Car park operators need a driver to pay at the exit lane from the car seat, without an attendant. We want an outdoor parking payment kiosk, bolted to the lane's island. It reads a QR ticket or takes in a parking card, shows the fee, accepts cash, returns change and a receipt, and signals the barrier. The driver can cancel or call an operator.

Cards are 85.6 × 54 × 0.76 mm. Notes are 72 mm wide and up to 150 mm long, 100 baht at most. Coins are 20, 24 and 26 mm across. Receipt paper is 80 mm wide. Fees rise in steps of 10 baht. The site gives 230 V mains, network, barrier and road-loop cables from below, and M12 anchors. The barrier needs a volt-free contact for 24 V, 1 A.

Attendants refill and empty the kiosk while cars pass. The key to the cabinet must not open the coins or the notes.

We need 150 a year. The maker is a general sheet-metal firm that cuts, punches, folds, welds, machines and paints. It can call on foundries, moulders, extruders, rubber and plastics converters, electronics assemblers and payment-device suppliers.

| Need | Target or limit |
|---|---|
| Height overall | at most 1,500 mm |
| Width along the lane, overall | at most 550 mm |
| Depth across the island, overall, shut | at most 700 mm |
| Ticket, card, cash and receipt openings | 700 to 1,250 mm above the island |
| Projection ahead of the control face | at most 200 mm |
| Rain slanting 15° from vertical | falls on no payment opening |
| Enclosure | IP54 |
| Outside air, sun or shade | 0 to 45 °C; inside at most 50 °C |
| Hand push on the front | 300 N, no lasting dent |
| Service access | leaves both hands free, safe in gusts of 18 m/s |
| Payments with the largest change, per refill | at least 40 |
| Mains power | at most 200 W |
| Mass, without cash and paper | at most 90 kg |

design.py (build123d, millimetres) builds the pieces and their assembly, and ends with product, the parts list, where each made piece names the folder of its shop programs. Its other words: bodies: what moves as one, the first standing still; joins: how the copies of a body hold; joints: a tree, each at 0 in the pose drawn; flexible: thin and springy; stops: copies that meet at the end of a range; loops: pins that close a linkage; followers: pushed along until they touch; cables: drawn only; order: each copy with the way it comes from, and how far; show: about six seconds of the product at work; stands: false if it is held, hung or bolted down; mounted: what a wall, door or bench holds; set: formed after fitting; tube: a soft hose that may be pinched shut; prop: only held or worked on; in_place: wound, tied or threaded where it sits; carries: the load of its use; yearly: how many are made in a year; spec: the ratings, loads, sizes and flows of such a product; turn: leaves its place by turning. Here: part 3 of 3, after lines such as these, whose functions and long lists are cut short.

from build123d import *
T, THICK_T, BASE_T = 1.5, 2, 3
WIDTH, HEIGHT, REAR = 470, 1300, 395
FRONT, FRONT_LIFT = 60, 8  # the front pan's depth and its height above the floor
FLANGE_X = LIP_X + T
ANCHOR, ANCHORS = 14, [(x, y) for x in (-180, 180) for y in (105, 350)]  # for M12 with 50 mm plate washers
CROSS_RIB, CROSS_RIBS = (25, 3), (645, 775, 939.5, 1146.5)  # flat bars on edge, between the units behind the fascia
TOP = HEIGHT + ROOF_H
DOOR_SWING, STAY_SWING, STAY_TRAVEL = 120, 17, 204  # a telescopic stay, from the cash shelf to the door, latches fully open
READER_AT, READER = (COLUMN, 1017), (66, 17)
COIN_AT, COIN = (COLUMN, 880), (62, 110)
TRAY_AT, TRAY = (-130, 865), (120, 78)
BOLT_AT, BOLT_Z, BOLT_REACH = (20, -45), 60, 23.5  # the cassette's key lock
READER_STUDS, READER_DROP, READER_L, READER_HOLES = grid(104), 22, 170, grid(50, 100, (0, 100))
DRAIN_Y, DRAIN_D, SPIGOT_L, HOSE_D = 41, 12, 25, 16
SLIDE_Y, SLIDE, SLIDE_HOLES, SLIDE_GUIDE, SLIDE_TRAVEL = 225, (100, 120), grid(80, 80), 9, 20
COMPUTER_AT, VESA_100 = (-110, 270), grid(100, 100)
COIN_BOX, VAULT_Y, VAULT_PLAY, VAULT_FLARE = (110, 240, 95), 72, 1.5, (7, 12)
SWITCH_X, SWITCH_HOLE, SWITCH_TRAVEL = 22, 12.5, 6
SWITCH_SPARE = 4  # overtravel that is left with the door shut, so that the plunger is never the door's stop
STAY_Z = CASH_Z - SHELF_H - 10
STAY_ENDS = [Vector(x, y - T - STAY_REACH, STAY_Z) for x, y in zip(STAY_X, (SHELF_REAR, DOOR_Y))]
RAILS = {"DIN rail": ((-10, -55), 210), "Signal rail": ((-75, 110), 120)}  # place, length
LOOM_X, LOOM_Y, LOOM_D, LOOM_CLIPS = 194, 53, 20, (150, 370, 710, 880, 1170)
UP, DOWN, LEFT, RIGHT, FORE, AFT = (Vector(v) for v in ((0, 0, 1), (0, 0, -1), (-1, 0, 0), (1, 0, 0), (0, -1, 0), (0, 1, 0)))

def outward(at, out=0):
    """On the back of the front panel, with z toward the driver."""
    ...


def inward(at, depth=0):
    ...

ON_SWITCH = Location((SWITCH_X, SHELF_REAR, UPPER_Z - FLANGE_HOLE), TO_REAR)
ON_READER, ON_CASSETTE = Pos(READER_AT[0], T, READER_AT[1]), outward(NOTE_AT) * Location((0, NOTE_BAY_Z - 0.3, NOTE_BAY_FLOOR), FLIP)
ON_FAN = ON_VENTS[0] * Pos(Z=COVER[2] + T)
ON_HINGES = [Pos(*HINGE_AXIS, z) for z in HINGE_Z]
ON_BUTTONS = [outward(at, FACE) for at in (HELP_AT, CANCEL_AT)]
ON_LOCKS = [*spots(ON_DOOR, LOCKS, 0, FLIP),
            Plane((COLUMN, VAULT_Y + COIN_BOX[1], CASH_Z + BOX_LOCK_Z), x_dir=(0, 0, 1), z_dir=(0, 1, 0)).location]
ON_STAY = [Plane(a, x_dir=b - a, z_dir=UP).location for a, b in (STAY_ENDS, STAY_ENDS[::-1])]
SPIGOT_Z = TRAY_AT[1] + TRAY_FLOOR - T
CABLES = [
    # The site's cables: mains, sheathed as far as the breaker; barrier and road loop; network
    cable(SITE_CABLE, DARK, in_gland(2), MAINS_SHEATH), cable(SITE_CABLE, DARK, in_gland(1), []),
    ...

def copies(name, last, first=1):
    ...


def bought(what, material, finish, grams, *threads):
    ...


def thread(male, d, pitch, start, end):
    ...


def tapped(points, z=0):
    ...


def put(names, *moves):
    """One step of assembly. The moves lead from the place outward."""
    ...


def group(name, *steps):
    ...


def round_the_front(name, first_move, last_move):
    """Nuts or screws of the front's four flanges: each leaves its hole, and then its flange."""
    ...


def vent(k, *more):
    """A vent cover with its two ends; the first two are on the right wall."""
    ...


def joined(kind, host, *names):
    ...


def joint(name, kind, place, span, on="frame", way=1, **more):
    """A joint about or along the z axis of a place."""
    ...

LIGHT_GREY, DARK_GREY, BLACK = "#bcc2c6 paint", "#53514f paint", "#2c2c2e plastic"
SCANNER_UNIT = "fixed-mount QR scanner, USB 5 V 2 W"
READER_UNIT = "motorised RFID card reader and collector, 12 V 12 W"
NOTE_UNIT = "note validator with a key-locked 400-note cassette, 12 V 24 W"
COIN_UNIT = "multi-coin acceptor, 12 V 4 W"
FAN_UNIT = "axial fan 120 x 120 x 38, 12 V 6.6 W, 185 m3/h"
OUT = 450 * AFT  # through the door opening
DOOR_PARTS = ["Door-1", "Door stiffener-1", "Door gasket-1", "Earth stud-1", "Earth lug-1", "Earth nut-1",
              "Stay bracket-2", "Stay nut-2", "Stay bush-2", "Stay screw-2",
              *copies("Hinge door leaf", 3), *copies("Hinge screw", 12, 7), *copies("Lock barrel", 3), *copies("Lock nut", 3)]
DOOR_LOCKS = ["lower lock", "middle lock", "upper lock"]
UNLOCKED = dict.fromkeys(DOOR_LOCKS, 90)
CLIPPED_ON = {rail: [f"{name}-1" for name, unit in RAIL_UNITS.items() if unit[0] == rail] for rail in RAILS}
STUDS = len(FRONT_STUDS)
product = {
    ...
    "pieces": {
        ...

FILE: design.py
        "Speaker": bought("weatherproof loudspeaker 66 x 66 x 33, 8 ohm, 5 W", "zinc steel", "grey plastic", 190),
        "Microphone": bought("sealed electret microphone in a self-adhesive holder 20 x 6", "ABS", "black plastic", 2),
        "Scanner": bought(SCANNER_UNIT, "PC", BLACK, 150),
        "Scanner LED": bought(SCANNER_UNIT, "PC", "white plastic", 1),
        "Card reader": bought(READER_UNIT, "zinc steel", "zinc steel", 600,
                              *[thread(False, 4, 0.7, (x, -READER_DROP, -y), (x, 8 - READER_DROP, -y)) for x, y in READER_HOLES]),

        "Card mouth": bought(READER_UNIT, "PC", "white plastic", 15),
        "Reader antenna": bought(READER_UNIT, "FR4", "green", 2),
        "Card": {**bought("parking card ISO 7810 ID-1", "PVC", "#f2c511 plastic", 5), "prop": True},
        "Note validator": bought(NOTE_UNIT, "PC", BLACK, 900),
        "Note inlet LED": bought(NOTE_UNIT, "PC", "white plastic", 3),
        "Note cassette": bought(NOTE_UNIT, "PC", "dark grey plastic", 350),
        "Cassette lock": bought(NOTE_UNIT, "zinc die-cast", "chrome", 30),
        "Coin acceptor": bought(COIN_UNIT, "PC", BLACK, 350),
        "Coin return button": bought(COIN_UNIT, "zinc", "chrome", 12),
        "Printer": bought("kiosk thermal printer 80 mm with cutter and presenter, 12 V 36 W", "zinc steel", "black paint", 1100, *tapped(SLIDE_HOLES)),
        "Paper roll": {**bought("thermal paper roll 80 x 80", "paper", "white", 300), "prop": True},
        "Hopper": bought("disc coin hopper, 500 coins, 12 V 18 W, on brass inserts", "PC", BLACK, 800, *tapped(SLIDE_HOLES)),
        "Computer": bought("fanless industrial computer 12 V 25 W, with a loudspeaker output, VESA 100", "aluminium 6063-T6", "dark grey paint", 1400, *tapped(VESA_100)),
        "Fan": bought(FAN_UNIT, "PBT-GF30", "black plastic", 170),
        "Fan rotor": bought(FAN_UNIT, "PBT-GF30", "dark grey plastic", 110),
        "Fan guard": bought("wire finger guard for a 120 mm fan", "zinc steel", "chrome", 35),
        "Hood LED bar": bought("LED light bar 12 V 4 W, IP65, self-adhesive", "aluminium 6063-T6", "white", 60),
        **{name: bought(f"DIN rail 35 x 7.5, {length} long", "zinc steel", "zinc steel", length // 3) for name, (_, length) in RAILS.items()},
        "End stop": bought("clip-on end stop for terminal rails, 8 wide", "PA6 V0", "grey plastic", 7),
        "Earth terminal": bought("protective earth terminal block, eight ways, with a foot that bonds to its rail", "PA6 V0", "green plastic", 60),
        "Breaker": bought("main switch and residual-current circuit breaker, 2 poles, 230 V 6 A 30 mA, DIN rail", "PA6 V0", "light grey plastic", 200),
        "Service socket": bought("service socket 230 V 6 A, DIN rail", "PA6 V0", "light grey plastic", 100),
        "Power supply": bought("DIN rail power supply 230 V to 12 V 180 W, fused", "aluminium", "aluminium", 1000),
        "Terminal block": bought("distribution terminal block, 12 V and 0 V, 24 A, ten ways fused at 5 A, DIN rail", "PA6 V0", "grey plastic", 150),
        "Loop detector": bought("vehicle loop detector 12 V 1 W, DIN rail", "PA6 V0", "red plastic", 110),
    },
    "bodies": {
        "frame": ["Base-1"], "door": DOOR_PARTS, "stay": ["Stay sleeve-1"], "stay bar": ["Stay bar-1"],
        **{name: [f"Lock plug-{k}", f"Lock cam-{k}", f"Cam screw-{k}"] for k, name in enumerate([*DOOR_LOCKS, "box lock"], 1)},
        "coin box": ["Coin box-1", "Box bar-1", "Lock barrel-4", "Lock nut-4"], "cassette": ["Note cassette-1"], "cassette lock": ["Cassette lock-1"],
        "help": ["Button-1"], "cancel": ["Button-2"], "coin return": ["Coin return button-1"], "card": ["Card-1"],
        "door switch": ["Door switch plunger-1"], "fan": ["Fan rotor-1"],
    },
    "joins": [
        # Spot welds on the laps; TIG on corners, ground where they show, and along all edges of the anchor doublers; studs by capacitor discharge.
        # The zinc is ground off for TIG and studs, and touched up before the powder
        *[join for side in ("Left side-1", "Right side-1") for join in joined("weld", side, "Base-1", "Ceiling-1", "Upper shelf-1", "Cash shelf-1")],
        *joined("weld", "Left side-1", *copies("Wall stud", 4), "Vent cover-3", *copies("Vent end", 6, 5)),
        *joined("weld", "Right side-1", "Pry guard-1", *copies("Vent cover", 2), *copies("Vent end", 4)),
        *[join for k in (1, 2, 3) for join in joined("weld", f"Vent cover-{k}", *copies("Vent end", 2 * k, 2 * k - 1))],
        *joined("weld", "Cash shelf-1", "Stay bracket-1"),
        *joined("weld", "Base-1", *copies("Anchor doubler", 4)),
        *joined("weld", "Coin vault-1", "Coin chute-1", "Cam cap-1"),
        *joined("weld", "Coin box-1", "Box bar-1"),
        *joined("weld", "Door-1", "Door stiffener-1", "Stay bracket-2"),
        *joined("weld", "Door stiffener-1", "Stay bracket-2"),
        *joined("weld", "Front panel-1", *copies("Front stiffener", 2), *copies("Cross rib", len(CROSS_RIBS))),
        *joined("weld", "Roof-1", *copies("Roof end", 2)),
        *joined("weld", "Hood-1", "Hood front-1", "Hood back-1"),
        *joined("weld", "Tray floor-1", *copies("Tray side", 2), "Tray top-1", "Drain spigot-1"),
        *joined("weld", "Tray top-1", *copies("Tray side", 2), "Tray baffle-1"),
        *joined("weld", "Tray frame-1", *copies("Tray side", 2), "Tray floor-1", "Tray top-1"),
        # These nuts, studs and standoffs are self-clinching: the sheet flows into a groove under their knurl
        *joined("press", "Front panel-1", *copies("Unit stud", STUDS), *copies("Hood nut", 14), *copies("Front nut", 14), "Earth stud-2"),
        *joined("press", "Base-1", *copies("Base stud", 4)),
        *joined("press", "Door-1", "Earth stud-1"),
        *joined("press", "Cash shelf-1", "Earth stud-3"),
        *joined("press", "Upper shelf-1", *copies("Slide nut", 2), *copies("Bin stud", 2)),
        *[[f"Stay bracket-{k}", f"Stay nut-{k}", "press"] for k in (1, 2)],
        *joined("press", "Roof-1", *copies("Roof nut", 4)),
        *joined("press", "Vent cover-1", *copies("Fan stud", 4)),
        *joined("press", "Mounting plate-1", *copies("Rail nut", 4), *copies("Cover nut", 4), *copies("Standoff", 4)),
        *[[f"Vault rivet-{k}", f"Rivet mandrel-{k}", "press"] for k in range(1, 5)],  # the set rivet grips the stump
        *joined("press", "Drain spigot-1", "Drain hose-1"),  # pushed on, and held by its clip
        *joined("clamp", "Drain hose-1", "Hose clip-1"),
        *joined("clamp", "Right side-1", *copies("Loom clip", len(LOOM_CLIPS))),
        # Bolted seams that face the weather lap, and are bedded in polyurethane sealer; the screws carry, and the bead is not drawn
        *joined("glue", "Front panel-1", "Left side-1", "Right side-1", "Base-1", "Ceiling-1", "Hood back-1", "Tray frame-1"),
        *joined("glue", "Roof-1", "Ceiling-1", "Front panel-1"),
        *joined("glue", "Roof end-1", "Hood back-1"),
        # Adhesive tape, self-adhesive parts, and the windows in silicone
        *joined("glue", "Front panel-1", "Fascia tape-1", "Camera window-1", "Sensor window-1", "Screen gasket-1", "Microphone-1"),
        *joined("glue", "Fascia tape-1", "Fascia-1"),
        *joined("glue", "Tray floor-1", "Outlet seal-1"),
        *joined("glue", "Sign tape-1", "Hood front-1", "Sign-1"),
        *joined("glue", "Hood-1", "Hood LED bar-1"),
        *joined("glue", "Door-1", "Door gasket-1"),
        *joined("snap", "DIN rail-1", *CLIPPED_ON["DIN rail"]),
        *joined("snap", "Signal rail-1", *CLIPPED_ON["Signal rail"], *copies("End stop", 2)),
        *[[f"Vent end-{k}", f"Filter mat-{(k + 1) // 2}", "snap"] for k in range(1, 7)],  # the foam squeezes through, and its notches catch
        *joined("rests", "Upper shelf-1", "Card bin-1"),
        *joined("rests", "Printer-1", "Paper roll-1"),  # it turns on the spindle as paper is drawn off
    ],
    "joints": [
        joint("door", "hinge", ON_HINGES[1], [0, DOOR_SWING], after=UNLOCKED),
        joint("stay", "hinge", ON_STAY[0], [-STAY_SWING, 0]),
        joint("stay bar", "slide", ON_STAY[0] * Rot(Y=90), [0, STAY_TRAVEL], "stay", holds_by=["Stay sleeve-1", "Stay bar-1"]),
        *[joint(name, "hinge", ON_LOCKS[k], [0, 90], on, holds_by=[f"Lock barrel-{k + 1}", f"Lock plug-{k + 1}"])
          for k, (name, on) in enumerate([*[(lock, "door") for lock in DOOR_LOCKS], ("box lock", "coin box")])],
        joint("coin box", "slide", ON_LOCKS[3], [0, COIN_BOX[1] + 20], comes_out=True, after={**UNLOCKED, "door": 110, "box lock": 90}),
        joint("cassette lock", "hinge", ON_CASSETTE * Pos(*BOLT_AT), [0, 90], "cassette", holds_by=["Note cassette-1", "Cassette lock-1"]),
        joint("cassette", "slide", ON_CASSETTE, [0, 80], comes_out=True, after={"cassette lock": 90}),
        joint("card", "slide", outward(READER_AT), [-READER_L, 70], comes_out=True),
        joint("help", "slide", ON_BUTTONS[0], [0, 2.5], way=-1),
        joint("cancel", "slide", ON_BUTTONS[1], [0, 2.5], way=-1),
        joint("coin return", "slide", inward(COIN_AT), [0, 6]),
        joint("door switch", "slide", ON_SWITCH, [-SWITCH_SPARE, SWITCH_TRAVEL]),
        joint("fan", "hinge", ON_FAN, None),  # it blows inward
    ],
    "loops": [{"between": ["stay bar", "door"], "at": list(STAY_ENDS[1]), "axis": list(UP)}],
    "followers": [{"joint": "door switch", "between": ["Door switch plunger-1", "Door stiffener-1"], "toward": 1}],
    "stops": [{"joint": "coin box", "at": 0, "between": ["Coin box-1", "Coin vault-1"]}],
    "cables": CABLES,
    "order": [
        # Clinch parts really go into the flat blanks, and each weldment is coated before anything else is fitted to it
        vent(1, put(copies("Fan stud", 4), 60 * RIGHT)), vent(2), vent(3),
        group("left wall", put("Left side-1"), put(copies("Wall stud", 4), 40 * RIGHT), put("@vent 3", 60 * RIGHT)),
        group("right wall", put("Right side-1"), put("Pry guard-1", 20 * RIGHT), put("@vent 1", 60 * LEFT), put("@vent 2", 60 * LEFT)),
        group("roof", put("Roof-1"), put(copies("Roof nut", 4), 10 * UP, OUT), put("Roof end-1", 30 * FORE), put("Roof end-2", 30 * AFT)),
        group("hood", put("Hood-1"), put("Hood back-1", 20 * AFT), put("Hood front-1", 60 * FORE), put("Sign tape-1", 20 * FORE),
              put("Sign-1", 20 * FORE), put("Hood LED bar-1", 200 * DOWN)),
        group("tray", put("Tray floor-1"), put("Drain spigot-1", 40 * DOWN), put("Tray side-1", 30 * LEFT), put("Tray top-1", 150 * RIGHT),
              put("Tray baffle-1", 60 * RIGHT), put("Tray side-2", 30 * RIGHT), put("Tray frame-1", 30 * FORE), put("Outlet seal-1", 20 * AFT)),
        group("screen", put(["Screen case-1", "Screen-1"]), put("Screen bracket-1", 50 * AFT), put(copies("Screen screw", 4), 20 * AFT)),
        group("reader", put(["Card reader-1", "Card mouth-1", "Reader antenna-1"]), put("Reader bracket-1", 40 * DOWN), put(copies("Reader screw", 4), 30 * DOWN)),
        group("front", put("Front panel-1"), *round_the_front("Front nut", 10 * FORE, 60 * AFT),
              put(copies("Hood nut", 7), 10 * AFT, 40 * (RIGHT + DOWN), 60 * AFT), put(copies("Hood nut", 14, 8), 10 * AFT, 40 * (LEFT + DOWN), 60 * AFT),
              *[{**put(f"Cross rib-{k}", 70 * AFT), "turn": {"at": [0, 0, z], "axis": list(AFT), "angle": 30}} for k, z in enumerate(CROSS_RIBS, 1)],
              put(copies("Front stiffener", 2), 70 * AFT), put([*copies("Unit stud", STUDS), "Earth stud-2"], 20 * FORE),
              put("Fascia tape-1", 20 * FORE), put(["Fascia-1", "Camera window-1", "Sensor window-1", "Light gland-1"], 20 * FORE),
              put([*copies("Button body", 2), *copies("Button", 2)], 50 * FORE),
              put([*copies("Button nut", 2), "Microphone-1", "Screen gasket-1", "Earth lug-2"], 70 * AFT),
              put("Light gland nut-1", 20 * AFT, 30 * DOWN, 50 * AFT),
              put(["Camera-1", "Presence sensor-1", "Speaker-1", "Scanner-1", *copies("Scanner LED", 2)], 80 * AFT), put("@screen", 80 * AFT),
              put("@reader", 80 * AFT), put(["Note validator-1", "Note inlet LED-1", "Note cassette-1", "Cassette lock-1"], 100 * AFT),
              put("@tray", 30 * AFT, 10 * RIGHT, 100 * AFT),
              put([*copies("Unit nut", 16), *copies("Unit nut", STUDS, 21), "Earth nut-2"], 200 * AFT), put("Drain hose-1", 820 * DOWN),
              {"put": ["Hose clip-1"], "in_place": "tied"}),
        group("glands", put("Gland box-1"), put(copies("Gland", 3), 30 * UP), put(copies("Gland nut", 3), 60 * DOWN)),
        group("mains cover", put("Mains cover-1"), put(copies("Grommet", 3), 30 * LEFT)),
        group("power", put("Mounting plate-1"), put([*copies("Rail nut", 4), *copies("Cover nut", 4), *copies("Standoff", 4)], 40 * LEFT),
              put(["DIN rail-1", "Signal rail-1"], 20 * RIGHT), put(copies("Rail screw", 4), 20 * RIGHT),
              put([*CLIPPED_ON["DIN rail"], *CLIPPED_ON["Signal rail"], *copies("End stop", 2)], 30 * RIGHT),
              put("Control board-1", 20 * RIGHT), put(copies("Board screw", 4), 20 * RIGHT),
              put("@mains cover", 140 * RIGHT), put(copies("Cover screw", 4), 140 * RIGHT)),
        group("printer", put("Printer-1"), put("Slide-1", 40 * DOWN), put(copies("Unit screw", 4), 20 * DOWN)),
        group("hopper", put("Hopper-1"), put("Slide-2", 40 * DOWN), put(copies("Unit screw", 8, 5), 20 * DOWN)),
        group("coin box", put("Coin box-1"), put("Box bar-1", 120 * RIGHT), put(["Lock barrel-4", "Lock plug-4"], 50 * AFT),
              put("Lock nut-4", 50 * FORE, 60 * UP), put("Lock cam-4", 30 * FORE, 60 * UP), put("Cam screw-4", 30 * FORE, 60 * UP)),
        group("vault", put("Coin vault-1"), put("Cam cap-1", 30 * UP), put("Coin chute-1", 120 * UP), put("@coin box", 120 * DOWN)),
        group("door", put("Door-1"), put("Door stiffener-1", 40 * FORE), put("Stay bracket-2", 40 * FORE), put("Stay nut-2", 40 * UP, 40 * FORE),
              put("Earth stud-1", 20 * AFT), put(copies("Hinge door leaf", 3), 20 * LEFT), put(copies("Hinge screw", 12, 7), 20 * RIGHT, 40 * FORE),
              put(["Door gasket-1", "Earth lug-1"], 80 * FORE),
              put([*copies("Lock barrel", 3), *copies("Lock plug", 3)], 50 * AFT), put([*copies("Lock nut", 3), "Earth nut-1"], 50 * FORE),
              put(copies("Lock cam", 3), 20 * FORE), put(copies("Cam screw", 3), 20 * FORE),
              put(["Stay sleeve-1", "Stay bar-1", *copies("Stay bush", 2)], 80 * FORE), put("Stay screw-2", 30 * DOWN, 60 * FORE)),
        group("cash shelf", put("Cash shelf-1"), put("Stay bracket-1", 50 * DOWN), put("Stay nut-1", 10 * UP, 40 * FORE, 60 * DOWN),
              put("Earth stud-3", 20 * UP)),
        group("upper shelf", put("Upper shelf-1"), put(copies("Slide nut", 2), 20 * FORE, 40 * DOWN), put(copies("Bin stud", 2), 50 * DOWN)),
        put("Base-1"), put(copies("Anchor doubler", 4), 60 * UP), put(copies("Base stud", 4), 20 * DOWN),
        put("@left wall", 80 * LEFT), put("@cash shelf", 500 * RIGHT), put("@upper shelf", 500 * RIGHT),
        put("@right wall", 100 * RIGHT), put("Ceiling-1", 60 * UP),
        put(copies("Hinge body leaf", 3), 20 * LEFT), put(copies("Hinge screw", 6), 60 * RIGHT, OUT),
        put("@vault", 20 * LEFT, 350 * FORE), put([*copies("Vault rivet", 4), *copies("Rivet mandrel", 4)], 60 * DOWN, 60 * LEFT, OUT),
        put("@front", 200 * FORE), *round_the_front("Front screw", 40 * AFT, OUT),
        put(copies("Loom clip", len(LOOM_CLIPS)), 15 * LEFT, 20 * AFT, 80 * LEFT, OUT),
        put("@roof", 30 * UP), put(copies("Roof screw", 2), 60 * DOWN, 60 * RIGHT, OUT), put(copies("Roof screw", 4, 3), 60 * DOWN, 60 * LEFT, OUT),
        put("@hood", 30 * FORE), put(copies("Hood screw", 14), 60 * FORE, 60 * DOWN, 200 * FORE),
        # From here on everything goes in through the door, and comes out that way for service
        put("@glands", 60 * UP, OUT), put(copies("Base nut", 4), 100 * UP, OUT),
        put("Earth lug-3", 60 * DOWN, OUT), put("Earth nut-3", 60 * DOWN, OUT), put(copies("Filter mat", 3), OUT),
        put(["Fan-1", "Fan rotor-1"], 60 * LEFT, OUT), put("Fan guard-1", 30 * LEFT, OUT), put(copies("Fan nut", 4), 30 * LEFT, OUT),
        put("@power", 60 * RIGHT, OUT), put(copies("Wall nut", 4), 40 * RIGHT, OUT),
        put(["Coin acceptor-1", "Coin return button-1"], 25 * AFT, 10 * LEFT, 20 * AFT, 20 * UP, OUT), put(copies("Unit nut", 20, 17), OUT),
        put("@printer", SLIDE_TRAVEL * AFT, 10 * UP, OUT), put("@hopper", SLIDE_TRAVEL * AFT, 10 * UP, OUT), put(copies("Thumb screw", 2), 60 * AFT),
        put("Computer-1", OUT), put(copies("Unit screw", 12, 9), 50 * DOWN, OUT),
        put(["Door switch-1", "Door switch plunger-1"], 60 * AFT), put("Door switch nut-1", 30 * FORE, 40 * DOWN, OUT),
        put("Paper roll-1", 90 * RIGHT, OUT), put("Card bin-1", 20 * UP, OUT), put("Card-1", 110 * FORE),
        {**put("@door", 17 * LEFT, 100 * AFT), "turn": {"at": [FLANGE_X, REAR - T, 0], "axis": [0, 0, -1], "angle": 2}},
        put(copies("Hinge pin", 3), 70 * UP, 30 * LEFT), put("Stay screw-1", 30 * DOWN, Vector(*ANCHORS[-1], STAY_Z) - STAY_ENDS[0], STAY_Z * DOWN),
    ],
    "show": [
        {"move": {"card": 70}, "seconds": 0.5}, {"light": True, "seconds": 0.5}, {"move": {"card": 0, "fan": 720}, "seconds": 0.8},
        {"move": {"cancel": 2.5}, "seconds": 0.3}, {"move": {"cancel": 0, "card": 70}, "seconds": 0.6},
        {"move": UNLOCKED, "seconds": 0.5}, {"move": {"door": DOOR_SWING}, "seconds": 1.5},
        {"move": {"box lock": 90, "cassette lock": 90}, "seconds": 0.4}, {"move": {"coin box": 150, "cassette": 60}, "seconds": 1},
    ],

    "spec": {"size": [None, None, TOP], "volts": 230, "watts": 150, "ip": 54, "ambient": 45, "use": "outdoor", "celsius": [0, 50],
             "flows": [{"of": "water", "bar": 0, "bore": 8,  # rain in the tray
                        "in": [TRAY_AT[0], T + DRAIN_Y, SPIGOT_Z - DRAIN_D], "out": [TRAY_AT[0], T + DRAIN_Y, FRONT_LIFT + DRAIN_D]}],
             "mates": [["Screen bracket-1", "VESA 75"], ["Cash shelf-1", "VESA 100"]]},
    "carries": [{"on": ["Hopper-1"], "newtons": 45}, {"on": ["Coin box-1"], "newtons": 120}],
    "stands": False,
    "mounted": ["Base-1"],  # on the site's four M12 anchors and a bead of sealer, which is left open behind the weep holes
}
